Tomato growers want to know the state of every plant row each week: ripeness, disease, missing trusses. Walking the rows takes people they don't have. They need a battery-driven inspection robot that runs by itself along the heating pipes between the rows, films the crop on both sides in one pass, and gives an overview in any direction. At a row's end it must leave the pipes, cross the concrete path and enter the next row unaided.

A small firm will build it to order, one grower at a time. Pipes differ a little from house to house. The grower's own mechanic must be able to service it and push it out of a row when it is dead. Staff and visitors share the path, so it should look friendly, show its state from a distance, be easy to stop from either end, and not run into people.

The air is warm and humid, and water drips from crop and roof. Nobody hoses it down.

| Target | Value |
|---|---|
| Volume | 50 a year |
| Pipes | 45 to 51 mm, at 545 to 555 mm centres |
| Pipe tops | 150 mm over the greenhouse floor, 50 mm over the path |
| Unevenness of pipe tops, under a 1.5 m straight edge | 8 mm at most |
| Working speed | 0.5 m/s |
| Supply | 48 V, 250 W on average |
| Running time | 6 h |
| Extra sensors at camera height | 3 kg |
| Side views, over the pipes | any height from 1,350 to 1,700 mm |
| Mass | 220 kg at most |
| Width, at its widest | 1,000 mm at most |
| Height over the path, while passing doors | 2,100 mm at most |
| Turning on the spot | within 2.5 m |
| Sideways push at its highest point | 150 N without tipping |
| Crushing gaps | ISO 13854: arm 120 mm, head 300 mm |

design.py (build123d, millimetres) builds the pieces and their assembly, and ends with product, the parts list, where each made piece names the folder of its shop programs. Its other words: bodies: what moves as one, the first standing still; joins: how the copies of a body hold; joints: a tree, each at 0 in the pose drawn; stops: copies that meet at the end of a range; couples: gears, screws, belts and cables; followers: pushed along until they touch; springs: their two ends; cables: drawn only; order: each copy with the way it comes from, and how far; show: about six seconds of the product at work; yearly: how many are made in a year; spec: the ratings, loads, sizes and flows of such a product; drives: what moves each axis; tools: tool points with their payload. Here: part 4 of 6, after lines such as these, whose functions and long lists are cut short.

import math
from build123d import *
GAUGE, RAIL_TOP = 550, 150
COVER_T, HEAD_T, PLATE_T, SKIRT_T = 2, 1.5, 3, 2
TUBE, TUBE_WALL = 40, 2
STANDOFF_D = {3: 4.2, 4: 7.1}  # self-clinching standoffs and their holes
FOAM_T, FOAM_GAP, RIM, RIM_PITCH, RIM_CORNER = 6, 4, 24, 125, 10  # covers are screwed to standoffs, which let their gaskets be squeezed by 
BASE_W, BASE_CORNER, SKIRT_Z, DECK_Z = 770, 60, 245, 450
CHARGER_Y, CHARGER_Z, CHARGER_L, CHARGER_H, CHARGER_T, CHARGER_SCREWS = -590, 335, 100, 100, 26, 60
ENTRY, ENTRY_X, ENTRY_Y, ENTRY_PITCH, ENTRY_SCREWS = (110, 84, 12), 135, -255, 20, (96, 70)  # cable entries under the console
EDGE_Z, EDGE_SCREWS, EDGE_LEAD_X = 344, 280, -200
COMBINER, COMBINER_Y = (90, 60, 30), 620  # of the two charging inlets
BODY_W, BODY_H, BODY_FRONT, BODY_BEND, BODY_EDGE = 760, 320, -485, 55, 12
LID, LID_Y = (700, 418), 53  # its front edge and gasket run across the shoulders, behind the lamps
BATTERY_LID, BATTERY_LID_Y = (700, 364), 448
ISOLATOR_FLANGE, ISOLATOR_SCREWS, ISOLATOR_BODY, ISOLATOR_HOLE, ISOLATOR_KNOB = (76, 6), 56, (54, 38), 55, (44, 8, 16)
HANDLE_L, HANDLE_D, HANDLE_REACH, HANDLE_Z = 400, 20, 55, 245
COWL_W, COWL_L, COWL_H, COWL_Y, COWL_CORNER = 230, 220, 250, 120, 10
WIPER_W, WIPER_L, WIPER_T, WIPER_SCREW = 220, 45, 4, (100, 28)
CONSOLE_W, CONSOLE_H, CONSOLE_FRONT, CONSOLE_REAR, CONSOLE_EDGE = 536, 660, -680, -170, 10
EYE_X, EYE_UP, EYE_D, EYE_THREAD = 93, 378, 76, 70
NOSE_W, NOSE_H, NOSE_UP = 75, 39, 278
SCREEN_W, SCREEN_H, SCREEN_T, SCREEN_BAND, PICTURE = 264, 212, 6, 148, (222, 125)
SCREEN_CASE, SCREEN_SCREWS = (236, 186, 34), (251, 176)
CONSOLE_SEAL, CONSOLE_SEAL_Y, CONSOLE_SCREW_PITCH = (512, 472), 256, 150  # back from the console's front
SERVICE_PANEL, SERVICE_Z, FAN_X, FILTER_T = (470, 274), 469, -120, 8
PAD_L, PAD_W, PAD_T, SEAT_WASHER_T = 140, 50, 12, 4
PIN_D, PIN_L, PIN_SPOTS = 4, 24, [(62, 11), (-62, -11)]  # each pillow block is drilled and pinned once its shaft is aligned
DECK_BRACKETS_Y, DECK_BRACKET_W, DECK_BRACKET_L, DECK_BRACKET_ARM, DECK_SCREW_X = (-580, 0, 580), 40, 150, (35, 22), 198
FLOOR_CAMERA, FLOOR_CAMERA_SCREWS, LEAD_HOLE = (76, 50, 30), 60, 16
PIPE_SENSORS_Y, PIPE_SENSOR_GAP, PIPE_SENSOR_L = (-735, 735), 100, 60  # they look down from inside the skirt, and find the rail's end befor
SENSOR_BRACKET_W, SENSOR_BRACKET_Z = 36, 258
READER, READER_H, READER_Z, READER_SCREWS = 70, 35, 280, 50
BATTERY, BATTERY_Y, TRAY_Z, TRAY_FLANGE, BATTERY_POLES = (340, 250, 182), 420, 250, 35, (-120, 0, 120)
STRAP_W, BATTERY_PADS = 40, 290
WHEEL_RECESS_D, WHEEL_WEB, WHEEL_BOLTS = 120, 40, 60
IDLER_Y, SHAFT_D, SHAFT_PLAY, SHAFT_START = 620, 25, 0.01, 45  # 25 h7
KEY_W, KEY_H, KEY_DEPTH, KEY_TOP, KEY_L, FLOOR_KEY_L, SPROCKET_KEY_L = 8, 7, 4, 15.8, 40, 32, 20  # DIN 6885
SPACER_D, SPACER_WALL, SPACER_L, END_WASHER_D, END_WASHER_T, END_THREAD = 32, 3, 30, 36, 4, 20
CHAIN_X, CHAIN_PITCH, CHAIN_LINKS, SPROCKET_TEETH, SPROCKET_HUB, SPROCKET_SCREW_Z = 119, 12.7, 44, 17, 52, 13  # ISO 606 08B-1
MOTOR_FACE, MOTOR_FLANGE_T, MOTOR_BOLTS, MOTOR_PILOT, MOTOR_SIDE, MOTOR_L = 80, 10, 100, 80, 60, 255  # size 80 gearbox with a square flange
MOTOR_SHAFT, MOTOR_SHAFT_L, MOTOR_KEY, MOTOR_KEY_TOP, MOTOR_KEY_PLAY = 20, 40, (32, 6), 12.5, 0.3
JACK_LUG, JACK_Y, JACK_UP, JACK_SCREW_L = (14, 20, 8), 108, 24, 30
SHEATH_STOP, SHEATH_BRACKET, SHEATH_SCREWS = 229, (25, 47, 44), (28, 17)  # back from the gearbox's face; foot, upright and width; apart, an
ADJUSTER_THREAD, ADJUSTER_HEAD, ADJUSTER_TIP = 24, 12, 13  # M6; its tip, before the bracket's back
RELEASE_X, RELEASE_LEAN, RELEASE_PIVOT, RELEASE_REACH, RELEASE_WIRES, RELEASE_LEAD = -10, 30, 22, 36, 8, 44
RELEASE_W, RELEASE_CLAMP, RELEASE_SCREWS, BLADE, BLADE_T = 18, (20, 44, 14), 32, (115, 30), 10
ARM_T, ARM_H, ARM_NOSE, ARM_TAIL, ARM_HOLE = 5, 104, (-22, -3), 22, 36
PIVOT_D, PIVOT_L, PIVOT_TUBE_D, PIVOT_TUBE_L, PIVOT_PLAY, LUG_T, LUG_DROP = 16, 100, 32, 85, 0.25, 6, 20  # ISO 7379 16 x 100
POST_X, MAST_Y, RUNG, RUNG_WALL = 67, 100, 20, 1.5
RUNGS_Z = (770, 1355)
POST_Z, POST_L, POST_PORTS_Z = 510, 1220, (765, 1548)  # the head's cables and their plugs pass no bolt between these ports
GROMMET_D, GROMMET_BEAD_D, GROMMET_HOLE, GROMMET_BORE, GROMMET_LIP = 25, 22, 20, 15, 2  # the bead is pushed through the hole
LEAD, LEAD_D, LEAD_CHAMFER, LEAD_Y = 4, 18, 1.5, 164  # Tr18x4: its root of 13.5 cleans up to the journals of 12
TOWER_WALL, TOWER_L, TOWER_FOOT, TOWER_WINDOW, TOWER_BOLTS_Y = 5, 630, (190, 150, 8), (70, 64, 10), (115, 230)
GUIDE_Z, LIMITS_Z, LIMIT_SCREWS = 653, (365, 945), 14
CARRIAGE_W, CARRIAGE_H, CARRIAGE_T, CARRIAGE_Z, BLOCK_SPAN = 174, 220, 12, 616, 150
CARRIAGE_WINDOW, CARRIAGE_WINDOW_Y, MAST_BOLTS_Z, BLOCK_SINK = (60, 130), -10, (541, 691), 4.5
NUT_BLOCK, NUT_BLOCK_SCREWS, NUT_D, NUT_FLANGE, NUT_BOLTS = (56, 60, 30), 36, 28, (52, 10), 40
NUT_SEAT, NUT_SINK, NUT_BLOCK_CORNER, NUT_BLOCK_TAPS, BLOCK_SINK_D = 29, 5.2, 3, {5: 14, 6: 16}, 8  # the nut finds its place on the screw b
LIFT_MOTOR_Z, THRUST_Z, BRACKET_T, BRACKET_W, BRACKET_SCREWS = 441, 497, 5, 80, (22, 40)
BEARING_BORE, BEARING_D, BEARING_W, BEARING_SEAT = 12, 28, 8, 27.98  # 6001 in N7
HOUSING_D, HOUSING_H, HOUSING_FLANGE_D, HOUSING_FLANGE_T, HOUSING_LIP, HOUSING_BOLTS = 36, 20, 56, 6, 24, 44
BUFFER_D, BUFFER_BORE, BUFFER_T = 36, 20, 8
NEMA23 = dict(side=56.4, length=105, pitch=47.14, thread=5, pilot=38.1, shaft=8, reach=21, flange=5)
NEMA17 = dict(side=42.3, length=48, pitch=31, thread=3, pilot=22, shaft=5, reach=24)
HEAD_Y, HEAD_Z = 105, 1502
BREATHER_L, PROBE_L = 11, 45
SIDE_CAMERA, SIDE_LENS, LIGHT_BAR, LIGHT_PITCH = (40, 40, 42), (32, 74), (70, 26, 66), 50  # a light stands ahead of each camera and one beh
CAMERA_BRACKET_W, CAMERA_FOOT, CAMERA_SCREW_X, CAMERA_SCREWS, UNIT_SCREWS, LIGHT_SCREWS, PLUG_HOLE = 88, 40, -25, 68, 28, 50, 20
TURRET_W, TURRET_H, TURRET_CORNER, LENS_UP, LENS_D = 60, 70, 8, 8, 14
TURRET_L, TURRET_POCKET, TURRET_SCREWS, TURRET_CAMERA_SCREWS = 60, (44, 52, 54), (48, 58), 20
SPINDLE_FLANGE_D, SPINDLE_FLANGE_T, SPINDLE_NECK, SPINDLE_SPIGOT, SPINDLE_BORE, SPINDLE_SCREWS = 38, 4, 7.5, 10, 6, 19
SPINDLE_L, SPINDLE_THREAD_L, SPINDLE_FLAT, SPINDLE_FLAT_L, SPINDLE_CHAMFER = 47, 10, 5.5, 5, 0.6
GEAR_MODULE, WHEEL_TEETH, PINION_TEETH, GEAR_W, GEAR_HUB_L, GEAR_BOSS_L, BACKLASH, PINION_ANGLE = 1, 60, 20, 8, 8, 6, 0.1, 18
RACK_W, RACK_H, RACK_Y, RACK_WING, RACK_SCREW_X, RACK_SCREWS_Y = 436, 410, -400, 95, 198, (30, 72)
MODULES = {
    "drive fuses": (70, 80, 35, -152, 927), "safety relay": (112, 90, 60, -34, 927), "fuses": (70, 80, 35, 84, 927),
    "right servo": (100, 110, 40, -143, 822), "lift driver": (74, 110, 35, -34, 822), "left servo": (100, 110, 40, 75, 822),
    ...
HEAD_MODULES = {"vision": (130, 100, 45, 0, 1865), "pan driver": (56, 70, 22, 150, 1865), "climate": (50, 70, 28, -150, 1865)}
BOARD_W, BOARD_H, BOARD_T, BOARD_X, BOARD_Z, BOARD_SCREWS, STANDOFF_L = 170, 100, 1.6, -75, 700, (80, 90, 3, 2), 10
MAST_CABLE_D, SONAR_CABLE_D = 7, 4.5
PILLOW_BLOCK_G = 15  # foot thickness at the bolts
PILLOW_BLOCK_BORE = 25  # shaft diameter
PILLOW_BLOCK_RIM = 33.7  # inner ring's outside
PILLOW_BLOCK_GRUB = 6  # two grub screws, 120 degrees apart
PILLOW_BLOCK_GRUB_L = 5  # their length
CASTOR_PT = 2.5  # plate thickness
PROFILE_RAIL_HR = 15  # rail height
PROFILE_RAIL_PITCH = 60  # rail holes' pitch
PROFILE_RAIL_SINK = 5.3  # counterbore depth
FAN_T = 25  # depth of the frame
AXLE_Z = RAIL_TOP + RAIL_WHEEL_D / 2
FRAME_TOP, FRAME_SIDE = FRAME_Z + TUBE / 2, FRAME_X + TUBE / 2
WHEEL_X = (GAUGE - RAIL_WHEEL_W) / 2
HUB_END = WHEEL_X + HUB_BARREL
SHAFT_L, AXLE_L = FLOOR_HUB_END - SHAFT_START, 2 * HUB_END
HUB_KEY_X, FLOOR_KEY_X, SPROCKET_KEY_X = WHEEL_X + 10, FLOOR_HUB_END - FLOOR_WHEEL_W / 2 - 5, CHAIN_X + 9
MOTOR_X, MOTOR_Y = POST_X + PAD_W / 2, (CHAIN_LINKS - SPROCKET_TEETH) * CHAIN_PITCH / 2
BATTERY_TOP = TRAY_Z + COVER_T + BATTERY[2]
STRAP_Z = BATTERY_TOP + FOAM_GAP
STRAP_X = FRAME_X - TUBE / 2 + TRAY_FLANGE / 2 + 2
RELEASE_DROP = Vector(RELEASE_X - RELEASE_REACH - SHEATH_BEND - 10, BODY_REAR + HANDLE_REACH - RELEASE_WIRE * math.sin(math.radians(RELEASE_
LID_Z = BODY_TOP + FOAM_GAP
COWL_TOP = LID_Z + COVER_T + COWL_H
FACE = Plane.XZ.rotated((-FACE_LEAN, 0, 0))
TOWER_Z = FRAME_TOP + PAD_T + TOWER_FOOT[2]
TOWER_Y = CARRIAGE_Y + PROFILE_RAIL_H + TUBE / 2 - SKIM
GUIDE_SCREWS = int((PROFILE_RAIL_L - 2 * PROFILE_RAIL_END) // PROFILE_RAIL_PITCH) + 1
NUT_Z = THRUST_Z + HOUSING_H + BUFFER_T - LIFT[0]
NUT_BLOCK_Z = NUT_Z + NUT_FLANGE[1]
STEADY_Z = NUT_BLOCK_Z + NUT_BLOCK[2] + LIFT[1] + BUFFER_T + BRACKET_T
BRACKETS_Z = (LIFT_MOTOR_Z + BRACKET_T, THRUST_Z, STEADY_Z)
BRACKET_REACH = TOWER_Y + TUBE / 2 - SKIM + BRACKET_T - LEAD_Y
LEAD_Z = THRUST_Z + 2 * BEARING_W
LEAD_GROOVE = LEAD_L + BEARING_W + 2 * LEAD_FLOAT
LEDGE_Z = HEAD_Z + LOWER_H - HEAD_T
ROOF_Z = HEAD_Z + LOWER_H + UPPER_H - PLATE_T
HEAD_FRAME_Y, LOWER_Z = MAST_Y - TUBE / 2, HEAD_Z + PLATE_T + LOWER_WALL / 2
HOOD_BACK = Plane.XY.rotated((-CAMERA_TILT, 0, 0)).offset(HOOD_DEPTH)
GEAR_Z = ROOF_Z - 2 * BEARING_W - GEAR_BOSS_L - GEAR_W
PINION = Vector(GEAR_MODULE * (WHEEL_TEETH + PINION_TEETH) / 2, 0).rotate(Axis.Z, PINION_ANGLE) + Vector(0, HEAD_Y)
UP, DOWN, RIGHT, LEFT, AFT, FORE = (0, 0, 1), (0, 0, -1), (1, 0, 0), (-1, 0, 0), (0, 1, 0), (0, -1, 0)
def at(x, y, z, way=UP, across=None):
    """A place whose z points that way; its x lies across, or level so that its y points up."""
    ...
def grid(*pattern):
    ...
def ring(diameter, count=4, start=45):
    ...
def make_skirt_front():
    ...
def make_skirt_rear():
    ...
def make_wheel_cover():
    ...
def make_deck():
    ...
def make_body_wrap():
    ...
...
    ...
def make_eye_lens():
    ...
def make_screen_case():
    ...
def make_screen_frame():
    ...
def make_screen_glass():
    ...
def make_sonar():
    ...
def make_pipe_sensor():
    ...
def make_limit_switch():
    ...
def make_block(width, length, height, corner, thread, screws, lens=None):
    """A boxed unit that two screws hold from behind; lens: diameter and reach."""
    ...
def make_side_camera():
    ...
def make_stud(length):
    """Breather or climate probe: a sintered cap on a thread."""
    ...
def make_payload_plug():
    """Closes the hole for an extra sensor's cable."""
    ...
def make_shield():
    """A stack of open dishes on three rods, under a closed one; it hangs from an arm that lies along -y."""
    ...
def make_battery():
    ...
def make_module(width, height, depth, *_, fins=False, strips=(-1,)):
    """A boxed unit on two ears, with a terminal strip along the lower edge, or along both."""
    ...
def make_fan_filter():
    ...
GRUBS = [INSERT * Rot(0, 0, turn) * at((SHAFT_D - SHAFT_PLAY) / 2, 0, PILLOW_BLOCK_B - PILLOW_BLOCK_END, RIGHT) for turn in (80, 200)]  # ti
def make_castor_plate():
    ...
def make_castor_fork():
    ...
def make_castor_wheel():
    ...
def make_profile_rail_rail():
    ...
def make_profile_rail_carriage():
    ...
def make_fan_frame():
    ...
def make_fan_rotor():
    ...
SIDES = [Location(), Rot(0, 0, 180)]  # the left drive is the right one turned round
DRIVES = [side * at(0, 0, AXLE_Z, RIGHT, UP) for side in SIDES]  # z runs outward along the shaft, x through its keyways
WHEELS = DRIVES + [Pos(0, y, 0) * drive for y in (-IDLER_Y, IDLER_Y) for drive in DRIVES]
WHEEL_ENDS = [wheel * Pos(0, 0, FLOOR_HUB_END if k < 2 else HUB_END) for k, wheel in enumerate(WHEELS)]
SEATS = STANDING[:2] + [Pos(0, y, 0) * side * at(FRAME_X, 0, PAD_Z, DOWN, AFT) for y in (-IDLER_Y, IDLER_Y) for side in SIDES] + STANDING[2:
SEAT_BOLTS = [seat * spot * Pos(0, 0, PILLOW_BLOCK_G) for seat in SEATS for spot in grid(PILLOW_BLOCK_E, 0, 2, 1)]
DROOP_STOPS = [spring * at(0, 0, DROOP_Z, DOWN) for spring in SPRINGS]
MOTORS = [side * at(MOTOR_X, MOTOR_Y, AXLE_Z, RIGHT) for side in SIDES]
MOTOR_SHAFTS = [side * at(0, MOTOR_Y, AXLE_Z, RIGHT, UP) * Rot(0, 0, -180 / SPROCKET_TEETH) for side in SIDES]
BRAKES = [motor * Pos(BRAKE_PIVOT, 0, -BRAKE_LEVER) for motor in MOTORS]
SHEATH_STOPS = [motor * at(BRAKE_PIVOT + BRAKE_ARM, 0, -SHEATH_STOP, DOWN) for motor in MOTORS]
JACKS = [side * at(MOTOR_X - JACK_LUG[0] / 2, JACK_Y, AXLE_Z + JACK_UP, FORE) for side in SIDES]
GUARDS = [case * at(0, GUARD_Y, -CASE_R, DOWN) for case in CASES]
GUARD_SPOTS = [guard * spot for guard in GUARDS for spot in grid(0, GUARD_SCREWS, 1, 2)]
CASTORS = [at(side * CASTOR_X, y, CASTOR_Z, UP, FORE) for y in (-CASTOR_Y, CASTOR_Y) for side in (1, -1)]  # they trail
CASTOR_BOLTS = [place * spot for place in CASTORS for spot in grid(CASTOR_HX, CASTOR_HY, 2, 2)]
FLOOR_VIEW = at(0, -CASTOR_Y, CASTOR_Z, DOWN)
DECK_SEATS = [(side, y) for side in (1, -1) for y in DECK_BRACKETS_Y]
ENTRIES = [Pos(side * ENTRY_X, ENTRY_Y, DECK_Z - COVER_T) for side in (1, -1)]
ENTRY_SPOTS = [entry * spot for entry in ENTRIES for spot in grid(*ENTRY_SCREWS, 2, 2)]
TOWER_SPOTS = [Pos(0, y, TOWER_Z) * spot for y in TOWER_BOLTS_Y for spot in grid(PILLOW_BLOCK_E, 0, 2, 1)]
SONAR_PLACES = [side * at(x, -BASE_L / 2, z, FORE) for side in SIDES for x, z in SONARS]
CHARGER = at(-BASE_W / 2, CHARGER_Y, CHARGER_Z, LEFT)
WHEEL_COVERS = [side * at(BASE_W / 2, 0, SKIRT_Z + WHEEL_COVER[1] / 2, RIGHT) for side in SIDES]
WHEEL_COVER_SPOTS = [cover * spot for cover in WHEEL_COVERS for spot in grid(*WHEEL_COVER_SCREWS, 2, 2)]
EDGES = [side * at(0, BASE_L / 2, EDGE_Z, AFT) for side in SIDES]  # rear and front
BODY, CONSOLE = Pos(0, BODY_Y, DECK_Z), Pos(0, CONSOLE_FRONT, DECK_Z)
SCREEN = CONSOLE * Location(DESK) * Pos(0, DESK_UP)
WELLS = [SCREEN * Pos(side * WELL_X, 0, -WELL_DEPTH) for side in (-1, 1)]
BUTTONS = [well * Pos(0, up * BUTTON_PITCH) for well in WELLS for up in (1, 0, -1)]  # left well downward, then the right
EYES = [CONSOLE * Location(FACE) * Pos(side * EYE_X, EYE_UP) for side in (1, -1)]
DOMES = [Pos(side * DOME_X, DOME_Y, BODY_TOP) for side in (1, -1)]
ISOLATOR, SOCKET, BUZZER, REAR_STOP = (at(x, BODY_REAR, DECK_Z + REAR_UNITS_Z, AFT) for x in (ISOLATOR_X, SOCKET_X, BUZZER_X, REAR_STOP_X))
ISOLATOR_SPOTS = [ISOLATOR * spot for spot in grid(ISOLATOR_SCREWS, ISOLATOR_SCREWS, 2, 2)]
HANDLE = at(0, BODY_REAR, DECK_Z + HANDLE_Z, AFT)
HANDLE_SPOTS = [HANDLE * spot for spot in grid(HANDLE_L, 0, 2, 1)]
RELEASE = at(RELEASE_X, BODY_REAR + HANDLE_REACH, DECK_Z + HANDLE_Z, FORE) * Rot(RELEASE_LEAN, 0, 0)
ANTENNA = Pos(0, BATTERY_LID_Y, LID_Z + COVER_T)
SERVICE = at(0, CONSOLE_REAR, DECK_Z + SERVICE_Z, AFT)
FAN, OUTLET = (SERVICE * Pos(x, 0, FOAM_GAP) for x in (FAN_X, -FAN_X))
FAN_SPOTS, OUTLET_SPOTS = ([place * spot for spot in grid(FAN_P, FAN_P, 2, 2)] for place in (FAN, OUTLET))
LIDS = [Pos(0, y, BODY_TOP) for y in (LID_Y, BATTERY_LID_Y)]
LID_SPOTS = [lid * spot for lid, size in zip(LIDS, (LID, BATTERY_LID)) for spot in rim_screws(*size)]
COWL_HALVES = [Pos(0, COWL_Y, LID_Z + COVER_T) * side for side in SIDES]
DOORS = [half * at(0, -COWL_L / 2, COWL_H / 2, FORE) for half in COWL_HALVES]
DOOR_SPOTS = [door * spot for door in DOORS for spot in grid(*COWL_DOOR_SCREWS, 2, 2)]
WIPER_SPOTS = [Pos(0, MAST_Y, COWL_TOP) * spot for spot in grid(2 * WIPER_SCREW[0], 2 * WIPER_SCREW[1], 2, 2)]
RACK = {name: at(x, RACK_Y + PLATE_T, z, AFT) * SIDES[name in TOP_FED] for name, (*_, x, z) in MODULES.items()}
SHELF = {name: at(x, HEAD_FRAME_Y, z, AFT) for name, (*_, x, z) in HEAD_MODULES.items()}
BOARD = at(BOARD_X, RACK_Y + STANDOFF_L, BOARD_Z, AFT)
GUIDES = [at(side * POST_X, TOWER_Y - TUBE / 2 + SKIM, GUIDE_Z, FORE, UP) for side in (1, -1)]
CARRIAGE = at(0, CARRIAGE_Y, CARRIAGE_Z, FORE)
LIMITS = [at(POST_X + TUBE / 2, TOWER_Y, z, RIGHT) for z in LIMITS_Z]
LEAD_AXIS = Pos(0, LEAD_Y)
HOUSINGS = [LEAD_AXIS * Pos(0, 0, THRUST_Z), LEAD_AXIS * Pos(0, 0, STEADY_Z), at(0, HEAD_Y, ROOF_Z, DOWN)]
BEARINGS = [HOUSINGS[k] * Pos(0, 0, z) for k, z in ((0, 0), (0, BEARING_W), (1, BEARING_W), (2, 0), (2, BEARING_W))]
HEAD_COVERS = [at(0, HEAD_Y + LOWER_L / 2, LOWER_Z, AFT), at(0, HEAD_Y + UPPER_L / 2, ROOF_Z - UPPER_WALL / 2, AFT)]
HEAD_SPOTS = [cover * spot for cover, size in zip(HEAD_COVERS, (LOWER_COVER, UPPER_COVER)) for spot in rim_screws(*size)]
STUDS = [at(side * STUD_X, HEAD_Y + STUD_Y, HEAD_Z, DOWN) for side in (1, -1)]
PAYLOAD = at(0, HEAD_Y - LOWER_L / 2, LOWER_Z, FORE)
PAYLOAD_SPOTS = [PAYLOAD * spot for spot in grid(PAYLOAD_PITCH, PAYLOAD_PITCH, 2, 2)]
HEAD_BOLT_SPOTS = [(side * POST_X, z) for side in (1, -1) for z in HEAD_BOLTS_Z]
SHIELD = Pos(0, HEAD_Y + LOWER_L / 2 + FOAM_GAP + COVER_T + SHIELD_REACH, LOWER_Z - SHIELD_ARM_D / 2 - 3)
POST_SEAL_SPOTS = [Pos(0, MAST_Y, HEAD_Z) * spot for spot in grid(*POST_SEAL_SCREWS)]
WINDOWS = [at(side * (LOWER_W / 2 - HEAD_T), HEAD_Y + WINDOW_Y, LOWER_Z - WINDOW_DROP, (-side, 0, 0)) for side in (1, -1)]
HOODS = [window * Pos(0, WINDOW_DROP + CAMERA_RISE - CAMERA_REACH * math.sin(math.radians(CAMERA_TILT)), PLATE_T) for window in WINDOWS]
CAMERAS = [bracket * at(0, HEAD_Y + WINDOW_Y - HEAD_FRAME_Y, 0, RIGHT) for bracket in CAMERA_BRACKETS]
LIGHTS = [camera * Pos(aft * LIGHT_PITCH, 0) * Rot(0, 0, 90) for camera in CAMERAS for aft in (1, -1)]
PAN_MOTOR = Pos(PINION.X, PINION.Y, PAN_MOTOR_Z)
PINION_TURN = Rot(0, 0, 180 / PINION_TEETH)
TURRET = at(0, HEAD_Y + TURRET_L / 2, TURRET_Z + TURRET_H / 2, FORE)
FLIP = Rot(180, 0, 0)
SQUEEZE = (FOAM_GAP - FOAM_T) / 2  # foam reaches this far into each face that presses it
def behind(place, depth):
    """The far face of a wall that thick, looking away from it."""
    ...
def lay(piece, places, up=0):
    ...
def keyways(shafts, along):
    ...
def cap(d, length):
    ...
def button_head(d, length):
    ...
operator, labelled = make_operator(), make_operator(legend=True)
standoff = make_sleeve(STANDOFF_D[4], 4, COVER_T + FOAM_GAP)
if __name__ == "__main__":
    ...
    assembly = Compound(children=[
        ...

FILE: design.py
        *lay(make_sleeve(25, 10.5, SEAT_WASHER_T), SEAT_BOLTS),  # Pillow block washer
        *lay(make_screw("ISO4017", 10, 30), SEAT_BOLTS, SEAT_WASHER_T),  # Pillow block bolt
        *lay(make_spring_pin(), [seat * Pos(*spot) for seat in SEATS for spot in PIN_SPOTS], PILLOW_BLOCK_G),  # Pillow block pin
        *lay(make_drive_shaft(), DRIVES, SHAFT_START),  # Drive shaft
        *lay(make_idler_axle(), WHEELS[2::2], -AXLE_L / 2),  # Idler axle
        *lay(make_key(KEY_L), keyways(WHEELS, HUB_KEY_X)),  # Hub key
        *lay(make_key(FLOOR_KEY_L), keyways(DRIVES, FLOOR_KEY_X)),  # Floor wheel key
        *lay(make_key(SPROCKET_KEY_L), keyways(DRIVES, SPROCKET_KEY_X)),  # Sprocket key
        *lay(make_hub(), WHEELS, WHEEL_X),  # Hub
        *lay(make_drive_wheel(), DRIVES, WHEEL_X),  # Drive wheel
        *lay(make_idler_wheel(), WHEELS[2:], WHEEL_X),  # Idler wheel
        *lay(make_sleeve(12, 6.4, 1.6), [wheel * spot for wheel in WHEELS for spot in ring(WHEEL_BOLTS)], WHEEL_X + WHEEL_WEB),  # Wheel washer
        *lay(cap(6, 50), [wheel * spot for wheel in WHEELS for spot in ring(WHEEL_BOLTS)], WHEEL_X + WHEEL_WEB + 1.6),  # Wheel screw
        *lay(make_wheel_spacer(), DRIVES, HUB_END),  # Wheel spacer
        *lay(make_floor_wheel(), DRIVES, HUB_END + SPACER_L),  # Floor wheel
        *lay(make_floor_tyre(), DRIVES, HUB_END + SPACER_L),  # Floor tyre
        *lay(make_end_washer(), WHEEL_ENDS + DROOP_STOPS),  # End washer
        *lay(cap(8, 20), WHEEL_ENDS, END_WASHER_T),  # End screw
        *lay(make_sprocket(SHAFT_D, KEY_W, KEY_TOP), DRIVES, CHAIN_X),  # Wheel sprocket
        *lay(make_screw("ISO4026", 6, 10), [drive * at(SHAFT_D / 2 - KEY_DEPTH + KEY_H, 0, CHAIN_X + SPROCKET_SCREW_Z, RIGHT) for drive in DRIVES], 10),  # Wheel sprocket screw
        *lay(make_gearmotor_case(), MOTORS),  # Gearmotor case
        *lay(make_gearmotor_shaft(), MOTOR_SHAFTS, MOTOR_X),  # Gearmotor shaft
        *lay(make_brake_lever(), BRAKES),  # Brake lever
        *lay(make_sheath_bracket(), [motor * Pos(MOTOR_SIDE / 2, 0, -SHEATH_STOP) for motor in MOTORS]),  # Sheath bracket
        *lay(cap(4, 8), [motor * tap for motor in MOTORS for tap in SHEATH_TAPS], PLATE_T),  # Sheath bracket screw
        *lay(make_cable_adjuster(), SHEATH_STOPS, -ADJUSTER_TIP),  # Cable adjuster
        *lay(make_nut(6, 10, 3), [face for stop in SHEATH_STOPS for face in (stop, behind(stop, PLATE_T))]),  # Adjuster nut
        *lay(make_nut_plate(), MOTORS, ARM_T),  # Nut plate
        *lay(cap(6, 25), [behind(motor * spot, MOTOR_FLANGE_T) for motor in MOTORS for spot in ring(MOTOR_BOLTS)]),  # Gearmotor bolt
        *lay(make_jack_lug(), JACKS, -JACK_LUG[2]),  # Jack lug
        *lay(cap(6, JACK_SCREW_L), JACKS, JACK_Y + JACK_SCREW_L + MOTOR_FACE / 2 - MOTOR_Y),  # Jack screw
        *lay(make_sprocket(MOTOR_SHAFT, MOTOR_KEY[1], MOTOR_KEY_TOP + MOTOR_KEY_PLAY), [behind(shaft, -CHAIN_X) for shaft in MOTOR_SHAFTS]),  # Motor sprocket
        *lay(make_screw("ISO4026", 6, 12), [shaft * at(MOTOR_KEY_TOP, 0, CHAIN_X - SPROCKET_SCREW_Z, RIGHT) for shaft in MOTOR_SHAFTS], 12),  # Motor sprocket screw
        *lay(make_chain(), [side * at(CHAIN_X, 0, AXLE_Z, RIGHT) for side in SIDES]),  # Chain
        *lay(make_chain_guard(), GUARDS),  # Chain guard
        *lay(make_clinch_nut(5), [behind(spot, HEAD_T) for spot in GUARD_SPOTS]),  # Guard nut
        *lay(button_head(5, 8), GUARD_SPOTS, HEAD_T),  # Guard screw
        *lay(make_castor_plate(), CASTORS),  # Castor plate
        *lay(make_castor_fork(), CASTORS),  # Castor fork
        *lay(make_castor_wheel(), CASTORS),  # Castor wheel
        *lay(cap(8, 16), [behind(spot, CASTOR_PT) for spot in CASTOR_BOLTS]),  # Castor bolt
        *lay(make_nut(8, 14, 6.5), CASTOR_BOLTS, PLATE_T),  # Castor nut
        FLOOR_VIEW * make_block(*FLOOR_CAMERA, 6, 4, FLOOR_CAMERA_SCREWS, (24, 34)),  # Floor camera-1
        *lay(make_pipe_sensor(), [Pos(GAUGE / 2, y, RAIL_TOP + PIPE_SENSOR_GAP) for y in PIPE_SENSORS_Y]),  # Pipe sensor
        *lay(make_nut(18, 24, 4), [Pos(GAUGE / 2, y, SENSOR_BRACKET_Z + z) for z in (-4, PLATE_T) for y in PIPE_SENSORS_Y]),  # Pipe sensor nut
        at(0, 0, READER_Z, DOWN) * make_block(READER, READER, READER_H, 6, 4, READER_SCREWS),  # Tag reader-1
        *lay(button_head(4, 12), grid(READER_SCREWS, 0, 2, 1), READER_Z + PLATE_T),  # Reader screw
        *lay(button_head(4, 12), [behind(FLOOR_VIEW * spot, PLATE_T) for spot in grid(FLOOR_CAMERA_SCREWS, 0, 2, 1)]),  # Floor camera screw
        Pos(0, BATTERY_Y, TRAY_Z + COVER_T) * make_battery(),  # Battery-1
        Pos(0, BATTERY_Y, STRAP_Z) * make_battery_strap(),  # Battery strap-1
        *lay(make_battery_pad(), [Pos(side * BATTERY_PADS / 2, BATTERY_Y, BATTERY_TOP) for side in (1, -1)], SQUEEZE),  # Battery pad
        *lay(make_clinch_nut(6), [at(side * STRAP_X, BATTERY_Y, STRAP_Z - COVER_T, DOWN) for side in (1, -1)]),  # Strap nut
        *lay(button_head(6, 10), [Pos(side * STRAP_X, BATTERY_Y, STRAP_Z + PLATE_T) for side in (1, -1)]),  # Strap screw
        Pos(0, sum(TOWER_BOLTS_Y) / 2, FRAME_TOP + PAD_T) * make_tower_foot(),  # Tower foot-1
        *lay(make_tower_post(), [Pos(side * POST_X, TOWER_Y, TOWER_Z) for side in (1, -1)]),  # Tower post
        *lay(make_sleeve(20, 10.5, 2), TOWER_SPOTS),  # Tower washer
        *lay(make_screw("ISO4017", 10, 20), TOWER_SPOTS, 2),  # Tower screw
        *lay(make_profile_rail_rail(), GUIDES),  # Guide rail
        *lay(make_profile_rail_carriage(), [guide * Pos(CARRIAGE_Z - GUIDE_Z, 0) * spot for guide in GUIDES for spot in grid(BLOCK_SPAN, 0, 2, 1)]),  # Guide block
        *lay(cap(4, 16), [guide * spot for guide in GUIDES for spot in grid(PROFILE_RAIL_PITCH, 0, GUIDE_SCREWS, 1)], PROFILE_RAIL_HR - PROFILE_RAIL_SINK),  # Guide screw
        *lay(make_limit_switch(), LIMITS),  # Limit switch
        *lay(cap(3, 16), [limit * spot for limit in LIMITS for spot in grid(LIMIT_SCREWS, 0, 2, 1)], 10),  # Limit screw
        LEAD_AXIS * Pos(0, 0, BRACKETS_Z[0]) * make_lift_motor_bracket(),  # Lift motor bracket-1
        *lay(make_bearing_bracket(), HOUSINGS[:2]),  # Bearing bracket
        *lay(cap(5, 10), [at(side * POST_X, LEAD_Y + BRACKET_REACH, z - drop, AFT) for z in BRACKETS_Z for side in (1, -1) for drop in BRACKET_SCREWS]),  # Bracket screw
        *lay(make_bearing_housing(), HOUSINGS),  # Bearing housing
        *lay(button_head(4, 10), [behind(housing * spot, wall) for housing, wall in zip(HOUSINGS, (BRACKET_T, BRACKET_T, PLATE_T)) for spot in ring(HOUSING_BOLTS)]),  # Housing screw
        *lay(make_bearing_outer_ring(), BEARINGS),  # Bearing outer ring
        *lay(make_sleeve(17.1, BEARING_BORE, BEARING_W), BEARINGS),  # Bearing inner ring
        *lay(make_nut(12, 18, 6), [behind(HOUSINGS[0], 0), at(0, HEAD_Y, GEAR_Z - GEAR_HUB_L, DOWN)]),  # Lock nut
        LEAD_AXIS * Pos(0, 0, LEAD_Z + LEAD_GROOVE) * make_circlip(),  # Circlip-1
        *lay(make_buffer(), [LEAD_AXIS * Pos(0, 0, z) for z in (THRUST_Z + HOUSING_H, STEADY_Z - BRACKET_T - BUFFER_T)]),  # Buffer
        LEAD_AXIS * Pos(0, 0, LEAD_Z) * make_lead_screw(),  # Lead screw-1
        LEAD_AXIS * Pos(0, 0, NUT_Z) * make_lead_nut(),  # Lead nut-1
        LEAD_AXIS * Pos(0, 0, NUT_BLOCK_Z) * make_nut_block(),  # Nut block-1
        *lay(cap(5, 16), [at(0, LEAD_Y, NUT_Z + NUT_SINK, DOWN) * spot for spot in ring(NUT_BOLTS, start=0)]),  # Lead nut screw
        LEAD_AXIS * Pos(0, 0, LIFT_MOTOR_Z + 8) * make_coupling(),  # Coupling-1
        LEAD_AXIS * Pos(0, 0, LIFT_MOTOR_Z) * make_stepper(**NEMA23),  # Lift motor-1
        LEAD_AXIS * Pos(0, 0, LIFT_MOTOR_Z) * make_stepper_shaft(**NEMA23),  # Lift motor shaft-1
        *lay(cap(5, 10), [at(0, LEAD_Y, LIFT_MOTOR_Z - NEMA23["flange"], DOWN) * spot for spot in grid(NEMA23["pitch"], NEMA23["pitch"], 2, 2)]),  # Lift motor screw
        CARRIAGE * make_carriage(),  # Carriage-1
        *lay(cap(4, 12), [CARRIAGE * Pos(*spot) for spot in BLOCK_SCREWS], CARRIAGE_T - BLOCK_SINK),  # Block screw
        *lay(cap(6, 25), [CARRIAGE * Pos(*spot) for spot in CARRIAGE_NUT_HOLES], CARRIAGE_T),  # Nut block screw
        *lay(make_post(), [Pos(side * POST_X, MAST_Y, POST_Z) for side in (1, -1)]),  # Mast post
        *lay(make_rung(), [at(0, MAST_Y, z, RIGHT) for z in RUNGS_Z]),  # Mast rung
        *lay(make_mast_sleeve(), [CARRIAGE * Pos(*spot) for spot in CARRIAGE_TAPS], CARRIAGE_T),  # Mast sleeve
        *lay(make_head_sleeve(), [at(x, HEAD_FRAME_Y, z, AFT) for x, z in HEAD_BOLT_SPOTS]),  # Head sleeve
        *lay(cap(8, 50), [CARRIAGE * Pos(*spot) for spot in CARRIAGE_TAPS], CARRIAGE_T + TUBE),  # Mast screw
        *lay(make_grommet(MAST_CABLE_D), [at(side * POST_X, MAST_Y, z, way) for z, way in zip(POST_PORTS_Z, (FORE, AFT)) for side in (1, -1)], TUBE / 2),  # Grommet
        *lay(make_post_cap(), [Pos(side * POST_X, MAST_Y, POST_Z + POST_L) for side in (1, -1)]),  # Post cap
        Pos(0, 0, SKIRT_Z) * make_skirt_front(),  # Skirt front-1
        Pos(0, 0, SKIRT_Z) * SIDES[1] * make_skirt_rear(),  # Skirt rear-1
        Pos(0, 0, DECK_Z - COVER_T) * make_deck(),  # Deck-1
        *lay(button_head(6, 10), [Pos(side * DECK_SCREW_X, y, DECK_Z) for side, y in DECK_SEATS]),  # Deck screw
        *lay(make_clinch_nut(5), [at(x, y, DECK_Z - COVER_T, DOWN) for x, y in RACK_FEET]),  # Deck nut
        *lay(button_head(5, 8), [Pos(x, y, DECK_Z + PLATE_T) for x, y in RACK_FEET]),  # Rack screw
        *lay(make_clinch_nut(5), [Pos(x, y, DECK_Z + COVER_T) for x, y in BODY_FEET]),  # Foot nut
        *lay(button_head(5, 8), [at(x, y, DECK_Z - COVER_T, DOWN) for x, y in BODY_FEET]),  # Foot screw
        ENTRIES[0] * make_cable_entry(1),  # Cable entry right-1
        ENTRIES[1] * make_cable_entry(-1),  # Cable entry left-1
        *lay(make_clinch_nut(4), ENTRY_SPOTS, COVER_T),  # Entry nut
        *lay(button_head(4, 16), [behind(spot, ENTRY[2]) for spot in ENTRY_SPOTS]),  # Entry screw
        *lay(make_sonar(), SONAR_PLACES),  # Sonar
        *lay(make_nut(18, 24, 4), [behind(place, SKIRT_T) for place in SONAR_PLACES]),  # Sonar nut
        CHARGER * make_block(CHARGER_L, CHARGER_H, CHARGER_T, 20, 5, CHARGER_SCREWS),  # Charge contact-1
        *lay(make_plate(CHARGER_L - 34, 16, 1, 3), [CHARGER * spot for spot in grid(0, CHARGER_H / 3, 1, 2)], CHARGER_T),  # Charge strip
        *lay(button_head(5, 16), [behind(CHARGER * spot, SKIRT_T) for spot in grid(CHARGER_SCREWS, 0, 2, 1)]),  # Charge contact screw
        Pos(0, COMBINER_Y, DECK_Z) * make_module(*COMBINER, fins=True),  # Charge combiner-1
        *lay(make_clinch_nut(4), [at(x, y, DECK_Z - COVER_T, DOWN) for x, y in COMBINER_FEET]),  # Combiner nut
        *lay(button_head(4, 8), [Pos(x, y, DECK_Z + 2) for x, y in COMBINER_FEET]),  # Combiner screw
        *lay(make_wheel_cover(), WHEEL_COVERS),  # Wheel cover

        *lay(make_clinch_nut(4), [behind(spot, SKIRT_T) for spot in WHEEL_COVER_SPOTS]),  # Wheel cover nut
        *lay(button_head(4, 8), WHEEL_COVER_SPOTS, COVER_T),  # Wheel cover screw
        *lay(make_safety_edge(), EDGES),  # Safety edge
        *lay(button_head(5, 10), [behind(edge * spot, SKIRT_T) for edge in EDGES for spot in grid(EDGE_SCREWS, 0, 3, 1)]),  # Safety edge screw
        Pos(RELEASE_DROP) * Pos(0, 0, DECK_Z) * make_grommet(GROMMET_BORE),  # Deck grommet-1
        Pos(0, RACK_Y, DECK_Z) * make_rack(),  # Electronics rack-1
        *lay(make_module(*MODULES["right servo"], fins=True), [RACK["right servo"], RACK["left servo"]]),  # Servo driver
        RACK["lift driver"] * make_module(*MODULES["lift driver"], fins=True),  # Lift driver-1
        *lay(make_module(*MODULES["fuses"]), [RACK["fuses"], RACK["drive fuses"]]),  # Fuse block
        RACK["precharge"] * make_module(*MODULES["precharge"]),  # Precharge relay-1
        RACK["chopper"] * make_module(*MODULES["chopper"], fins=True),  # Brake chopper-1
        *lay(make_module(*MODULES["first contactor"]), [RACK["first contactor"], RACK["second contactor"]]),  # Contactor
        RACK["safety relay"] * make_module(*MODULES["safety relay"], strips=(-1, 1)),  # Safety relay-1
        RACK["breaker"] * make_module(*MODULES["breaker"]),  # Branch breaker-1
        RACK["24 V"] * make_module(*MODULES["24 V"], fins=True),  # Converter 24 V-1
        RACK["computer"] * make_module(*MODULES["computer"], fins=True),  # Computer-1
        RACK["12 V"] * make_module(*MODULES["12 V"], fins=True),  # Converter 12 V-1
        RACK["radio"] * make_module(*MODULES["radio"]),  # Radio-1
        *lay(make_clinch_nut(4), [at(x, RACK_Y, z, FORE) for x, z in ears(MODULES)]),  # Module nut
        *lay(button_head(4, 8), [at(x, RACK_Y + PLATE_T + 2, z, AFT) for x, z in ears(MODULES)]),  # Module screw
        BOARD * make_board(),  # Controller board-1
        *lay(make_sleeve(STANDOFF_D[3], 3, STANDOFF_L), [BOARD * spot for spot in grid(*BOARD_SCREWS)], -STANDOFF_L),  # Standoff
        *lay(button_head(3, 6), [BOARD * spot for spot in grid(*BOARD_SCREWS)], BOARD_T),  # Board screw
        CONSOLE * make_console_wrap(),  # Console wrap-1
        *lay(make_console_side(), [CONSOLE * Pos(x, 0) for x in (CONSOLE_W / 2, COVER_T - CONSOLE_W / 2)]),  # Console side
        CONSOLE * Pos(0, 0, FOAM_GAP) * make_console_foot(),  # Console foot-1
        CONSOLE * Pos(0, CONSOLE_SEAL_Y, SQUEEZE) * make_console_gasket(),  # Console gasket-1
        *lay(standoff, [at(x, y, DECK_Z + FOAM_GAP + COVER_T, DOWN) for x, y in CONSOLE_FEET]),  # Console standoff
        *lay(button_head(4, 8), [at(x, y, DECK_Z - COVER_T, DOWN) for x, y in CONSOLE_FEET]),  # Console screw
        CONSOLE * Pos(CONSOLE_W / 2 - CONSOLE_EDGE, 0) * make_console_edge_right(),  # Console edge right-1
        CONSOLE * Pos(CONSOLE_EDGE - CONSOLE_W / 2, 0) * make_console_edge_left(),  # Console edge left-1
        CONSOLE * Location(FACE) * Pos(0, NOSE_UP - NOSE_H / 2, -2 * COVER_T) * make_face_backing(),  # Face backing-1
        *lay(make_well_wall(), [well * side for well in WELLS for side in SIDES]),  # Well wall
        *lay(make_well_floor(), WELLS, -COVER_T),  # Well floor
        SCREEN * make_screen_case(),  # Screen case-1
        SCREEN * Pos(0, 0, SCREEN_T - 2) * make_screen_frame(),  # Screen frame-1
        SCREEN * Pos(0, 0, SCREEN_T - 2) * make_screen_glass(),  # Screen glass-1
        *lay(button_head(4, 6), [behind(SCREEN * spot, COVER_T) for spot in grid(*SCREEN_SCREWS, 2, 2)]),  # Screen screw
        *lay(make_eye(), EYES),  # Eye lamp
        *lay(make_eye_lens(), EYES),  # Eye lens
        *lay(make_nut(EYE_THREAD, 80, 6, 8), [behind(eye, COVER_T) for eye in EYES]),  # Eye nut
        BUTTONS[0] * operator,  # Run button-1
        BUTTONS[0] * make_button_cap(),  # Run lens-1
        *lay(labelled, BUTTONS[1:3]),  # Selector
        *lay(make_grip(7, 12), BUTTONS[1:3]),  # Selector grip
        BUTTONS[3] * labelled,  # Key switch-1
        BUTTONS[3] * make_grip(4, 20),  # Key switch lock-1
        BUTTONS[4] * labelled,  # Reset button-1
        BUTTONS[4] * make_button_cap(),  # Reset cap-1
        BUTTONS[5] * operator,  # Console stop-1
        BUTTONS[5] * make_mushroom(40, 8, 5),  # Console stop head-1
        REAR_STOP * operator,  # Rear stop-1
        REAR_STOP * make_mushroom(40, 8, 5),  # Rear stop head-1
        *lay(make_lamp_base(), DOMES),  # Shoulder lamp
        *lay(make_dome(), DOMES),  # Shoulder lamp lens
        HANDLE * make_handle(),  # Push handle-1
        *lay(make_sleeve(16, 8.4, 1.6), [behind(spot, COVER_T) for spot in HANDLE_SPOTS]),  # Handle washer
        *lay(cap(8, 16), [behind(spot, COVER_T) for spot in HANDLE_SPOTS], 1.6),  # Handle screw
        RELEASE * make_release_body(),  # Brake release-1
        RELEASE * Pos(0, RELEASE_PIVOT) * make_release_lever(),  # Release lever-1
        RELEASE * FLIP * make_release_clamp(),  # Release clamp-1
        *lay(cap(5, 20), [RELEASE * tap for tap in RELEASE_TAPS], RELEASE_CLAMP[2] + 0.5),  # Release screw
        ISOLATOR * make_isolator(),  # Isolator-1
        *lay(make_clinch_nut(5), [behind(spot, COVER_T) for spot in ISOLATOR_SPOTS]),  # Isolator nut
        *lay(button_head(5, 12), ISOLATOR_SPOTS, ISOLATOR_FLANGE[1]),  # Isolator screw
        SOCKET * make_panel_unit(36, 16),  # Charge socket-1
        BUZZER * make_panel_unit(30, 12),  # Buzzer-1
        ANTENNA * make_panel_unit(70, 16),  # Antenna-1
        *lay(make_nut(22, 27, 5, 8), [behind(place, COVER_T) for place in (*BUTTONS, *DOMES, SOCKET, BUZZER, ANTENNA, REAR_STOP)]),  # Panel nut
        SERVICE * Pos(0, 0, SQUEEZE) * make_service_gasket(),  # Service gasket-1
        SERVICE * Pos(0, 0, FOAM_GAP) * make_service_panel(),  # Service panel-1
        *lay(standoff, [SERVICE * spot for spot in SERVICE_SCREWS], -COVER_T),  # Service standoff
        *lay(button_head(4, 8), [SERVICE * spot for spot in SERVICE_SCREWS], FOAM_GAP + COVER_T),  # Service screw
        FAN * Pos(0, 0, -FAN_T) * make_fan_frame(),  # Fan frame-1
        FAN * Pos(0, 0, -FAN_T) * make_fan_rotor(),  # Fan rotor-1
        *lay(make_fan_filter(), [FAN, OUTLET], COVER_T),  # Fan filter
        *lay(button_head(4, 40), FAN_SPOTS, COVER_T + FILTER_T),  # Fan screw
        *lay(button_head(4, 16), OUTLET_SPOTS, COVER_T + FILTER_T),  # Outlet screw
        *lay(make_nut(4, 7, 3.2), [behind(spot, FAN_T) for spot in FAN_SPOTS] + [behind(spot, 0) for spot in OUTLET_SPOTS]),  # Fan nut
        BODY * make_body_wrap(),  # Body wrap-1
        *lay(make_body_side(), [BODY * side * Pos(BODY_W / 2, 0) for side in SIDES]),  # Body side
        *lay(make_body_edge(), [BODY * side * Pos(BODY_W / 2 - BODY_EDGE, 0) for side in SIDES]),  # Body edge
        LIDS[0] * Pos(0, 0, SQUEEZE) * make_lid_gasket(),  # Lid gasket-1
        LIDS[1] * Pos(0, 0, SQUEEZE) * make_battery_gasket(),  # Battery gasket-1
        Pos(0, LID_Y, LID_Z) * make_lid(),  # Lid-1
        Pos(0, BATTERY_LID_Y, LID_Z) * make_battery_lid(),  # Battery lid-1
        *lay(standoff, LID_SPOTS, -COVER_T),  # Lid standoff
        *lay(button_head(4, 8), LID_SPOTS, FOAM_GAP + COVER_T),  # Lid screw
        *lay(make_cowl_half(), COWL_HALVES),  # Cowl half
        *lay(make_cowl_door(), DOORS),  # Cowl door
        *lay(make_clinch_nut(4), [behind(spot, COVER_T) for spot in DOOR_SPOTS]),  # Cowl door nut
        *lay(button_head(4, 8), DOOR_SPOTS, COVER_T),  # Cowl door screw
        Pos(0, COWL_Y, COWL_TOP) * make_cowl_top(),  # Cowl top-1
        *lay(make_wiper(), [Pos(0, MAST_Y, COWL_TOP + COVER_T) * side for side in SIDES]),  # Wiper
        *lay(make_clinch_nut(4), [behind(spot, 0) for spot in WIPER_SPOTS]),  # Wiper nut
        *lay(button_head(4, 10), WIPER_SPOTS, COVER_T + WIPER_T),  # Wiper screw
        Pos(0, HEAD_Y, HEAD_Z) * make_head_floor(),  # Head floor-1
        at(0, HEAD_FRAME_Y, HEAD_Z + PLATE_T, FORE) * make_head_frame(),  # Head frame-1
        Pos(0, HEAD_Y, HEAD_Z + PLATE_T) * make_lower_wrap(),  # Head lower wrap-1
        Pos(0, HEAD_Y, LEDGE_Z) * make_head_ledge(),  # Head ledge-1
        Pos(0, HEAD_Y, LEDGE_Z + HEAD_T) * make_upper_wrap(),  # Head upper wrap-1
        Pos(0, HEAD_Y, ROOF_Z) * make_head_roof(),  # Head roof-1
        HEAD_COVERS[0] * Pos(0, 0, -COVER_T) * make_lower_rim(),  # Head lower rim-1
        HEAD_COVERS[1] * Pos(0, 0, -COVER_T) * make_upper_rim(),  # Head upper rim-1
        HEAD_COVERS[0] * Pos(0, 0, SQUEEZE) * make_lower_gasket(),  # Head lower gasket-1
        HEAD_COVERS[1] * Pos(0, 0, SQUEEZE) * make_upper_gasket(),  # Head upper gasket-1
        HEAD_COVERS[0] * Pos(0, 0, FOAM_GAP) * make_lower_cover(),  # Head lower cover-1
        HEAD_COVERS[1] * Pos(0, 0, FOAM_GAP) * make_upper_cover(),  # Head upper cover-1
        *lay(standoff, HEAD_SPOTS, -COVER_T),  # Head standoff
        *lay(button_head(4, 8), HEAD_SPOTS, FOAM_GAP + COVER_T),  # Head cover screw
        *lay(make_clinch_nut(4), [at(x, HEAD_FRAME_Y - PLATE_T, z, FORE) for x, z in HEAD_FRAME_NUTS]),  # Head frame nut
        *lay(make_clinch_nut(6), [at(x, HEAD_FRAME_Y - PLATE_T, z, FORE) for x, z in HEAD_BOLT_SPOTS]),  # Head nut
        *lay(cap(6, 50), [at(x, HEAD_FRAME_Y + TUBE, z, AFT) for x, z in HEAD_BOLT_SPOTS]),  # Head screw
        Pos(0, MAST_Y, HEAD_Z + PLATE_T + SQUEEZE) * make_post_gasket(),  # Post gasket-1
        Pos(0, MAST_Y, HEAD_Z + PLATE_T + FOAM_GAP) * make_seal_plate(),  # Seal plate-1
        *lay(standoff, [behind(spot, -PLATE_T - FOAM_GAP - COVER_T) for spot in POST_SEAL_SPOTS]),  # Seal standoff
        *lay(button_head(4, 8), [behind(spot, 0) for spot in POST_SEAL_SPOTS]),  # Seal screw
        *lay(make_stud(BREATHER_L), STUDS),  # Breather
        *lay(make_clinch_nut(5), [behind(spot, HEAD_T) for spot in PAYLOAD_SPOTS]),  # Payload nut
        *lay(button_head(5, 8), PAYLOAD_SPOTS),  # Payload screw
        PAYLOAD * make_payload_plug(),  # Payload plug-1
        SHIELD * make_shield(),  # Radiation shield-1
        behind(SHIELD, 2) * make_stud(PROBE_L),  # Climate probe-1
        *lay(make_window(), WINDOWS),  # Window
        *lay(make_lens_hood(), HOODS),  # Lens hood
        *lay(make_hood_collar(), [hood * Location(HOOD_BACK) for hood in HOODS]),  # Hood collar
        *lay(make_camera_bracket(), CAMERA_BRACKETS),  # Camera bracket
        *lay(button_head(4, 8), [at(x, HEAD_FRAME_Y + COVER_T, z, AFT) for x, z in CAMERA_BRACKET_NUTS]),  # Camera bracket screw
        *lay(make_side_camera(), CAMERAS),  # Side camera
        *lay(make_block(*LIGHT_BAR, 6, 5, LIGHT_SCREWS), LIGHTS),  # Light bar
        *lay(button_head(3, 8), [behind(camera * spot, COVER_T) for camera in CAMERAS for spot in grid(UNIT_SCREWS, 0, 2, 1)]),  # Camera screw
        *lay(button_head(5, 10), [behind(light * spot, COVER_T) for light in LIGHTS for spot in grid(LIGHT_SCREWS, 0, 2, 1)]),  # Light screw
        SHELF["vision"] * make_module(*HEAD_MODULES["vision"], fins=True),  # Vision computer-1
        SHELF["pan driver"] * make_module(*HEAD_MODULES["pan driver"], fins=True),  # Pan driver-1
        SHELF["climate"] * make_module(*HEAD_MODULES["climate"], fins=True),  # Climate sensor-1
        *lay(button_head(4, 8), [at(x, HEAD_FRAME_Y + 2, z, AFT) for x, z in ears(HEAD_MODULES)]),  # Head module screw
        PAN_MOTOR * Pos(0, 0, PLATE_T) * SIDES[1] * make_pan_bracket(),  # Pan bracket-1
        *lay(button_head(4, 8), [at(x, HEAD_FRAME_Y + PLATE_T, z, AFT) for x, z in PAN_BRACKET_NUTS]),  # Pan bracket screw
        PAN_MOTOR * make_stepper(**NEMA17),  # Pan motor-1
        PAN_MOTOR * PINION_TURN * make_stepper_shaft(**NEMA17),  # Pan motor shaft-1
        *lay(button_head(3, 6), [PAN_MOTOR * spot for spot in grid(NEMA17["pitch"], NEMA17["pitch"], 2, 2)], PLATE_T),  # Pan motor screw
        Pos(PINION.X, PINION.Y, GEAR_Z) * PINION_TURN * make_pan_pinion(),  # Pan pinion-1
        Pos(PINION.X, PINION.Y, GEAR_Z) * PINION_TURN * at(NEMA17["shaft"] / 2 - 0.5 + 6, 0, -GEAR_HUB_L / 2, RIGHT) * make_screw("ISO4026", 3, 6),  # Pinion screw-1
        Pos(0, HEAD_Y, GEAR_Z) * make_pan_wheel(),  # Pan wheel-1
        at(SPINDLE_FLAT + 6, HEAD_Y, GEAR_Z - GEAR_HUB_L / 2, RIGHT) * make_screw("ISO4026", 4, 6),  # Pan wheel screw-1
        Pos(0, HEAD_Y, ROOF_Z) * make_spindle(),  # Pan spindle-1
        Pos(0, HEAD_Y, ROOF_Z + PLATE_T) * make_v_ring(),  # Pan seal-1
        *lay(make_screw("ISO10642", 3, 10), [at(0, HEAD_Y, ROOF_Z + SPINDLE_NECK, DOWN) * spot for spot in grid(SPINDLE_SCREWS, SPINDLE_SCREWS, 2, 2)]),  # Spindle screw
        TURRET * make_turret(),  # Turret-1
        TURRET * Pos(0, 0, -COVER_T) * make_turret_cover(),  # Turret cover-1
        TURRET * Pos(0, LENS_UP) * make_block(32, 32, 42, 6, 3, TURRET_CAMERA_SCREWS, (LENS_D, TURRET_L - 1)),  # Top camera-1
        *lay(button_head(3, 8), [behind(TURRET * spot, COVER_T) for spot in grid(*TURRET_SCREWS, 2, 2)]),  # Turret screw
        *lay(button_head(3, 8), [behind(TURRET * Pos(0, LENS_UP) * spot, COVER_T) for spot in grid(TURRET_CAMERA_SCREWS, 0, 2, 1)]),  # Top camera screw
    ])


# ---------------------------------------------------------------- Pieces

GREY, DARK, BLACK = "#4b525c paint", "#22262b paint", "black plastic"
RED, GREEN = "#d01822 plastic", "#19c05a plastic"
SHEET, BAR, STEEL = "aluminium 5052-H32", "aluminium 6061-T6", "mild steel S235"

MADE = {
    (STEEL, "zinc steel"): ["Rail pipe", "Rail sleeper", "Rail saddle", "Wheel spacer", "End washer", "Battery strap", "Nut plate", "Droop sleeve", "Lift motor bracket", "Bearing bracket", "Sheath bracket"],
    (STEEL, DARK): ["Side tube", "Cross tube", "Centre tube", "Pad", "Motor plate", "Castor bracket", "Castor hanger", "Deck bracket", "Sensor bracket", "Reader plate", "Battery tray",
                    "Chain hood", "Cable stay", "Tower foot", "Tower post", "Mast post", "Post cap", "Mast rung", "Mast sleeve", "Head sleeve", "Cable shelf",
                    "Arm plate", "Jack lug", "Pivot tube", "Pivot lug", "Spring foot", "Spring seat", "Spring spigot"],
    ("spring steel", "zinc steel"): ["Arm spring"],
    ("steel C45", "zinc steel"): ["Drive shaft", "Idler axle", "Hub"],
    ("steel C45", "blackened steel"): ["Pan wheel", "Pan pinion"],
    ("PA6", "#3a3a3c plastic"): ["Drive wheel", "Idler wheel"],
    (BAR, "aluminium"): ["Bearing housing", "Nut block", "Carriage"],
    (BAR, "#202226 paint"): ["Turret"],
    (SHEET, "#202226 paint"): ["Turret cover"],
    (SHEET, "aluminium"): ["Electronics rack", "Camera bracket", "Pan bracket", "Chain guard", "Seal plate"],
    (SHEET, GREY): ["Skirt front", "Skirt rear", "Deck", "Console wrap", "Console side", "Console foot", "Face backing", "Well wall", "Well floor", "Service panel",
                    "Body wrap", "Body side", "Lid", "Battery lid", "Cowl half", "Cowl top", "Head floor", "Head frame", "Head lower wrap", "Head ledge", "Head upper wrap", "Head roof",
                    "Head lower rim", "Head upper rim", "Head lower cover", "Head upper cover", "Wheel cover", "Cowl door"],
    ("aluminium 6063-T6", GREY): ["Console edge right", "Console edge left", "Body edge"],
    ("stainless steel 303", "stainless steel"): ["Pan spindle"],
    ("rubber EPDM", "black rubber"): ["Buffer"],
    ("foam", "black rubber"): ["Console gasket", "Service gasket", "Lid gasket", "Battery gasket", "Head lower gasket", "Head upper gasket", "Post gasket", "Hood collar", "Battery pad"],  # closed-cell EPDM
    ("acetal (POM)", BLACK): ["Wiper"],
    ("PA12", BLACK): ["Lens hood"],
    ("acrylic", "clear"): ["Window"],
    ("FR4", "green plastic"): ["Controller board"],
}

# Screws and nuts in metal threads go in with medium-strength threadlocker, except those of the covers; it is not drawn
STANDARD = {
    "ISO4762 M3x16": ["Limit screw"], "ISO4762 M4x8": ["Sheath bracket screw"], "ISO4762 M4x12": ["Block screw"], "ISO4762 M4x16": ["Guide screw"],
    "ISO4762 M5x10": ["Lift motor screw", "Bracket screw"], "ISO4762 M5x16": ["Lead nut screw"], "ISO4762 M5x20": ["Release screw"],
    "ISO4762 M6x25": ["Nut block screw", "Gearmotor bolt"], "ISO4762 M6x30": ["Jack screw"],
    "ISO4762 M6x50": ["Wheel screw", "Head screw"], "ISO4762 M8x16": ["Castor bolt", "Handle screw"], "ISO4762 M8x20": ["End screw"], "ISO4762 M8x50": ["Mast screw"], "ISO4762 M8x120": ["Droop screw"],
    "ISO7380 M3x6": ["Board screw", "Pan motor screw"], "ISO7380 M3x8": ["Camera screw", "Turret screw", "Top camera screw"], "ISO7380 M4x6": ["Screen screw"],
    "ISO7380 M4x8": ["Module screw", "Camera bracket screw", "Head module screw", "Pan bracket screw", "Head cover screw", "Console screw", "Service screw", "Lid screw",
                     "Combiner screw", "Wheel cover screw", "Cowl door screw", "Seal screw"],
    "ISO7380 M4x10": ["Wiper screw", "Housing screw"], "ISO7380 M4x12": ["Reader screw", "Floor camera screw"], "ISO7380 M4x16": ["Entry screw", "Outlet screw"], "ISO7380 M4x40": ["Fan screw"],
    "ISO7380 M5x8": ["Guard screw", "Foot screw", "Rack screw", "Payload screw"], "ISO7380 M5x10": ["Light screw", "Safety edge screw"], "ISO7380 M5x12": ["Isolator screw"], "ISO7380 M5x16": ["Charge contact screw"],
    "ISO7380 M6x10": ["Deck screw", "Strap screw"], "ISO10642 M3x10": ["Spindle screw"],
    "ISO4017 M10x20": ["Tower screw"], "ISO4017 M10x30": ["Pillow block bolt"],
    "ISO4026 M3x6": ["Pinion screw"], "ISO4026 M4x6": ["Pan wheel screw"], "ISO4026 M6x10": ["Wheel sprocket screw"], "ISO4026 M6x12": ["Motor sprocket screw"],
    "ISO4032 M4": ["Fan nut"], "ISO7040 M12": ["Pivot nut"], "ISO4035 M6": ["Adjuster nut"], "ISO4035 M12x1": ["Lock nut"],
    "ISO7089 M6": ["Wheel washer"], "ISO7089 M8": ["Handle washer"], "ISO7089 M10": ["Tower washer"], "ISO7089 M12": ["Pivot washer"],
    "CLINCH M4": ["Wiper nut", "Entry nut", "Module nut", "Head frame nut", "Combiner nut", "Wheel cover nut", "Cowl door nut"],
    "CLINCH M5": ["Deck nut", "Foot nut", "Guard nut", "Isolator nut", "Payload nut"], "CLINCH M6": ["Strap nut", "Head nut", "Deck bracket nut"],
    "STANDOFF M3x10": ["Standoff"], "STANDOFF M4x6": ["Console standoff", "Service standoff", "Lid standoff", "Head standoff", "Seal standoff"],
    "BEARING 6001": ["Bearing outer ring", "Bearing inner ring"],
}
COARSE = {3: 0.5, 4: 0.7, 5: 0.8, 6: 1, 8: 1.25}


def unit(name, finish, material, grams, threads=(), **more):
    return {"bought": name, "finish": finish, "material": material, "grams": grams, "threads": list(threads), **more}


def tapped(d, places, start, end):
    return [{"male": False, "d": d, "pitch": COARSE[d], "from": list((place * Pos(0, 0, start)).position), "to": list((place * Pos(0, 0, end)).position)} for place in places]


def threaded(d, pitch, start, end, male=True):
    return [{"male": male, "d": d, "pitch": pitch, "from": [0, 0, start], "to": [0, 0, end]}]


def control(name, body, *heads):
    """A 22 mm unit: its body, then each head with its finish."""
    # These units, the eyes and the touch panel come with their own panel seals, which are not drawn
    name += ", IP65"
    return {body: unit(name, BLACK, "PA6", 45, threaded(22, 1.5, 0, -16)), **{head: unit(name, finish, "PC", 8) for head, finish in heads}}


PILLOW_BLOCK = "housed ball bearing UCP205, bore 25, two grub screws M6, sealed, C 14 kN, C0 7.85 kN"
CASTOR = "swivel castor, top plate 77 x 67, 75 x 25 polyurethane, 75 kg"
PROFILE_RAIL = "profile rail and carriage 15, standard, 620 long, 11.4 kN"
AXIAL_FAN = "axial fan 80 x 80 x 25, 24 V, 64 m3/h"
GEARMOTOR = "servo motor 48 V 400 W 1.27 N m 3000 rpm with encoder and hand-release brake, planetary gearbox size 80, 25:1, 110 N m, shaft 20, 2.5 kN radial, IP65"
FLOOR_WHEEL = "drive wheel 250 x 50, rubber on aluminium, bore 25 with keyway, 250 kg"
HAND_LEVER = "hold-to-release hand lever for two Bowden cables, 12 of pull, with return spring, no catch, and a switch of two NC contacts, 24 V 1 A, IP67"
LEAD_SCREW = "lead screw Tr18x4 with machined ends and bronze flange nut"
LIFT_MOTOR = "closed-loop stepper motor NEMA 23, 1.9 N m, 4.2 A, with encoder, IP65"
PAN_MOTOR_NAME = "closed-loop stepper motor NEMA 17, 0.45 N m, 1.7 A, with multi-turn absolute encoder"
TOUCH_PANEL = "touch panel 10.1 inch, 24 V 8 W, IP65"
EYE_LAMP = "sealed LED lamp 76, 24 V 5 W, IP67"
CHARGE_CONTACT = "charging contact, two poles, 60 V 20 A"
SIGNAL_LAMP = "LED signal lamp 22 mm, red dome 50, 24 V 40 mA, IP65"
M12 = {"Loop": "M12 T-coded (IEC 61076-2-111), 4 pins, 63 V 12 A", "Data": "M12 X-coded (IEC 61076-2-109), 8 pins, Gigabit Ethernet"}
SET_SCREW_HOLE = [at(0, 0, SPROCKET_SCREW_Z, RIGHT)]

BOUGHT = {
    "Pillow block housing": unit(PILLOW_BLOCK, "green paint", "cast iron", 610),
    "Pillow block outer ring": unit(PILLOW_BLOCK, "steel", "bearing steel 100Cr6 with rubber seals", 105),
    "Pillow block inner ring": unit(PILLOW_BLOCK, "steel", "bearing steel 100Cr6", 86, tapped(PILLOW_BLOCK_GRUB, GRUBS, 0, (PILLOW_BLOCK_RIM - PILLOW_BLOCK_BORE) / 2)),
    "Pillow block grub screw": unit(PILLOW_BLOCK, "blackened steel", "steel C45", 1, threaded(PILLOW_BLOCK_GRUB, 1, 0, -PILLOW_BLOCK_GRUB_L)),
    **{name: unit(f"parallel key DIN6885 A 8 x 7 x {length}, steel C45", "steel", "steel C45", round(0.42 * length)) for name, length in
       (("Hub key", KEY_L), ("Floor wheel key", FLOOR_KEY_L), ("Sprocket key", SPROCKET_KEY_L))},
    "Floor wheel": unit(FLOOR_WHEEL, "aluminium", "aluminium A380", 1150),
    "Floor tyre": unit(FLOOR_WHEEL, "black rubber", "rubber", 1000),
    "Wheel sprocket": unit("sprocket 08B-1, 17 teeth, bore 25 with keyway", "blackened steel", "steel C45", 380, tapped(6, SET_SCREW_HOLE, KEY_TOP, SPROCKET_HUB / 2)),
    "Motor sprocket": unit("sprocket 08B-1, 17 teeth, bore 20 with keyway", "blackened steel", "steel C45", 420, tapped(6, SET_SCREW_HOLE, MOTOR_KEY_TOP + MOTOR_KEY_PLAY, SPROCKET_HUB / 2)),
    "Chain": unit("roller chain 08B-1, 44 links", "blackened steel", "steel C45", 390),
    "Gearmotor case": unit(GEARMOTOR, "black paint", "aluminium A380", 4770, tapped(4, SHEATH_TAPS, 0, -8)),
    "Brake lever": unit(GEARMOTOR, "zinc steel", STEEL, 30),
    "Gearmotor shaft": unit(GEARMOTOR, "steel", "alloy steel 42CrMo4", 180),
    "Brake release": unit(HAND_LEVER, "black paint", "aluminium A380", 120, tapped(5, RELEASE_TAPS, 0, -10)),
    "Release lever": unit(HAND_LEVER, "yellow paint", "aluminium A380", 40),
    "Release clamp": unit("clamp half of a hand lever, for a bar of 20", "black paint", "aluminium A380", 22),
    "Cable adjuster": unit("Bowden cable adjuster M6 x 24, for a sheath of 5", "nickel", "brass C360", 9, threaded(6, 1, 0, ADJUSTER_THREAD)),
    "Push handle": unit("bow handle, aluminium, 20 thick, 400 between its M8 threads", "black paint", "aluminium 6063-T6", 390, tapped(8, grid(HANDLE_L, 0, 2, 1), 0, 16)),
    "Pivot screw": unit("shoulder screw 16 x 100, M12, ISO 7379, 12.9", "blackened steel", "alloy steel 12.9", 203, threaded(12, 1.75, -PIVOT_L, -PIVOT_L - 18)),
    "Pivot bush": unit("flanged plain bush 16 x 18 x 17, flange 24, plastic", "dark grey plastic", "filled pa6 with solid lubricant", 1.6),
    "Pillow block pin": unit("slotted spring pin ISO 8752 4 x 24, heavy duty, 11.24 kN", "blackened steel", "spring steel", 1.4),
    "Castor nut": unit("hexagon weld nut DIN 929 M8", "steel", STEEL, 6, threaded(8, 1.25, 0, 6.5, False)),
    "Floor camera": unit("line and code camera for floor tape, with its own light, range 60 to 120, 0.5 mm, CAN, 24 V 3 W, IP67", BLACK, "ABS", 160, tapped(4, grid(FLOOR_CAMERA_SCREWS, 0, 2, 1), 0, 12)),
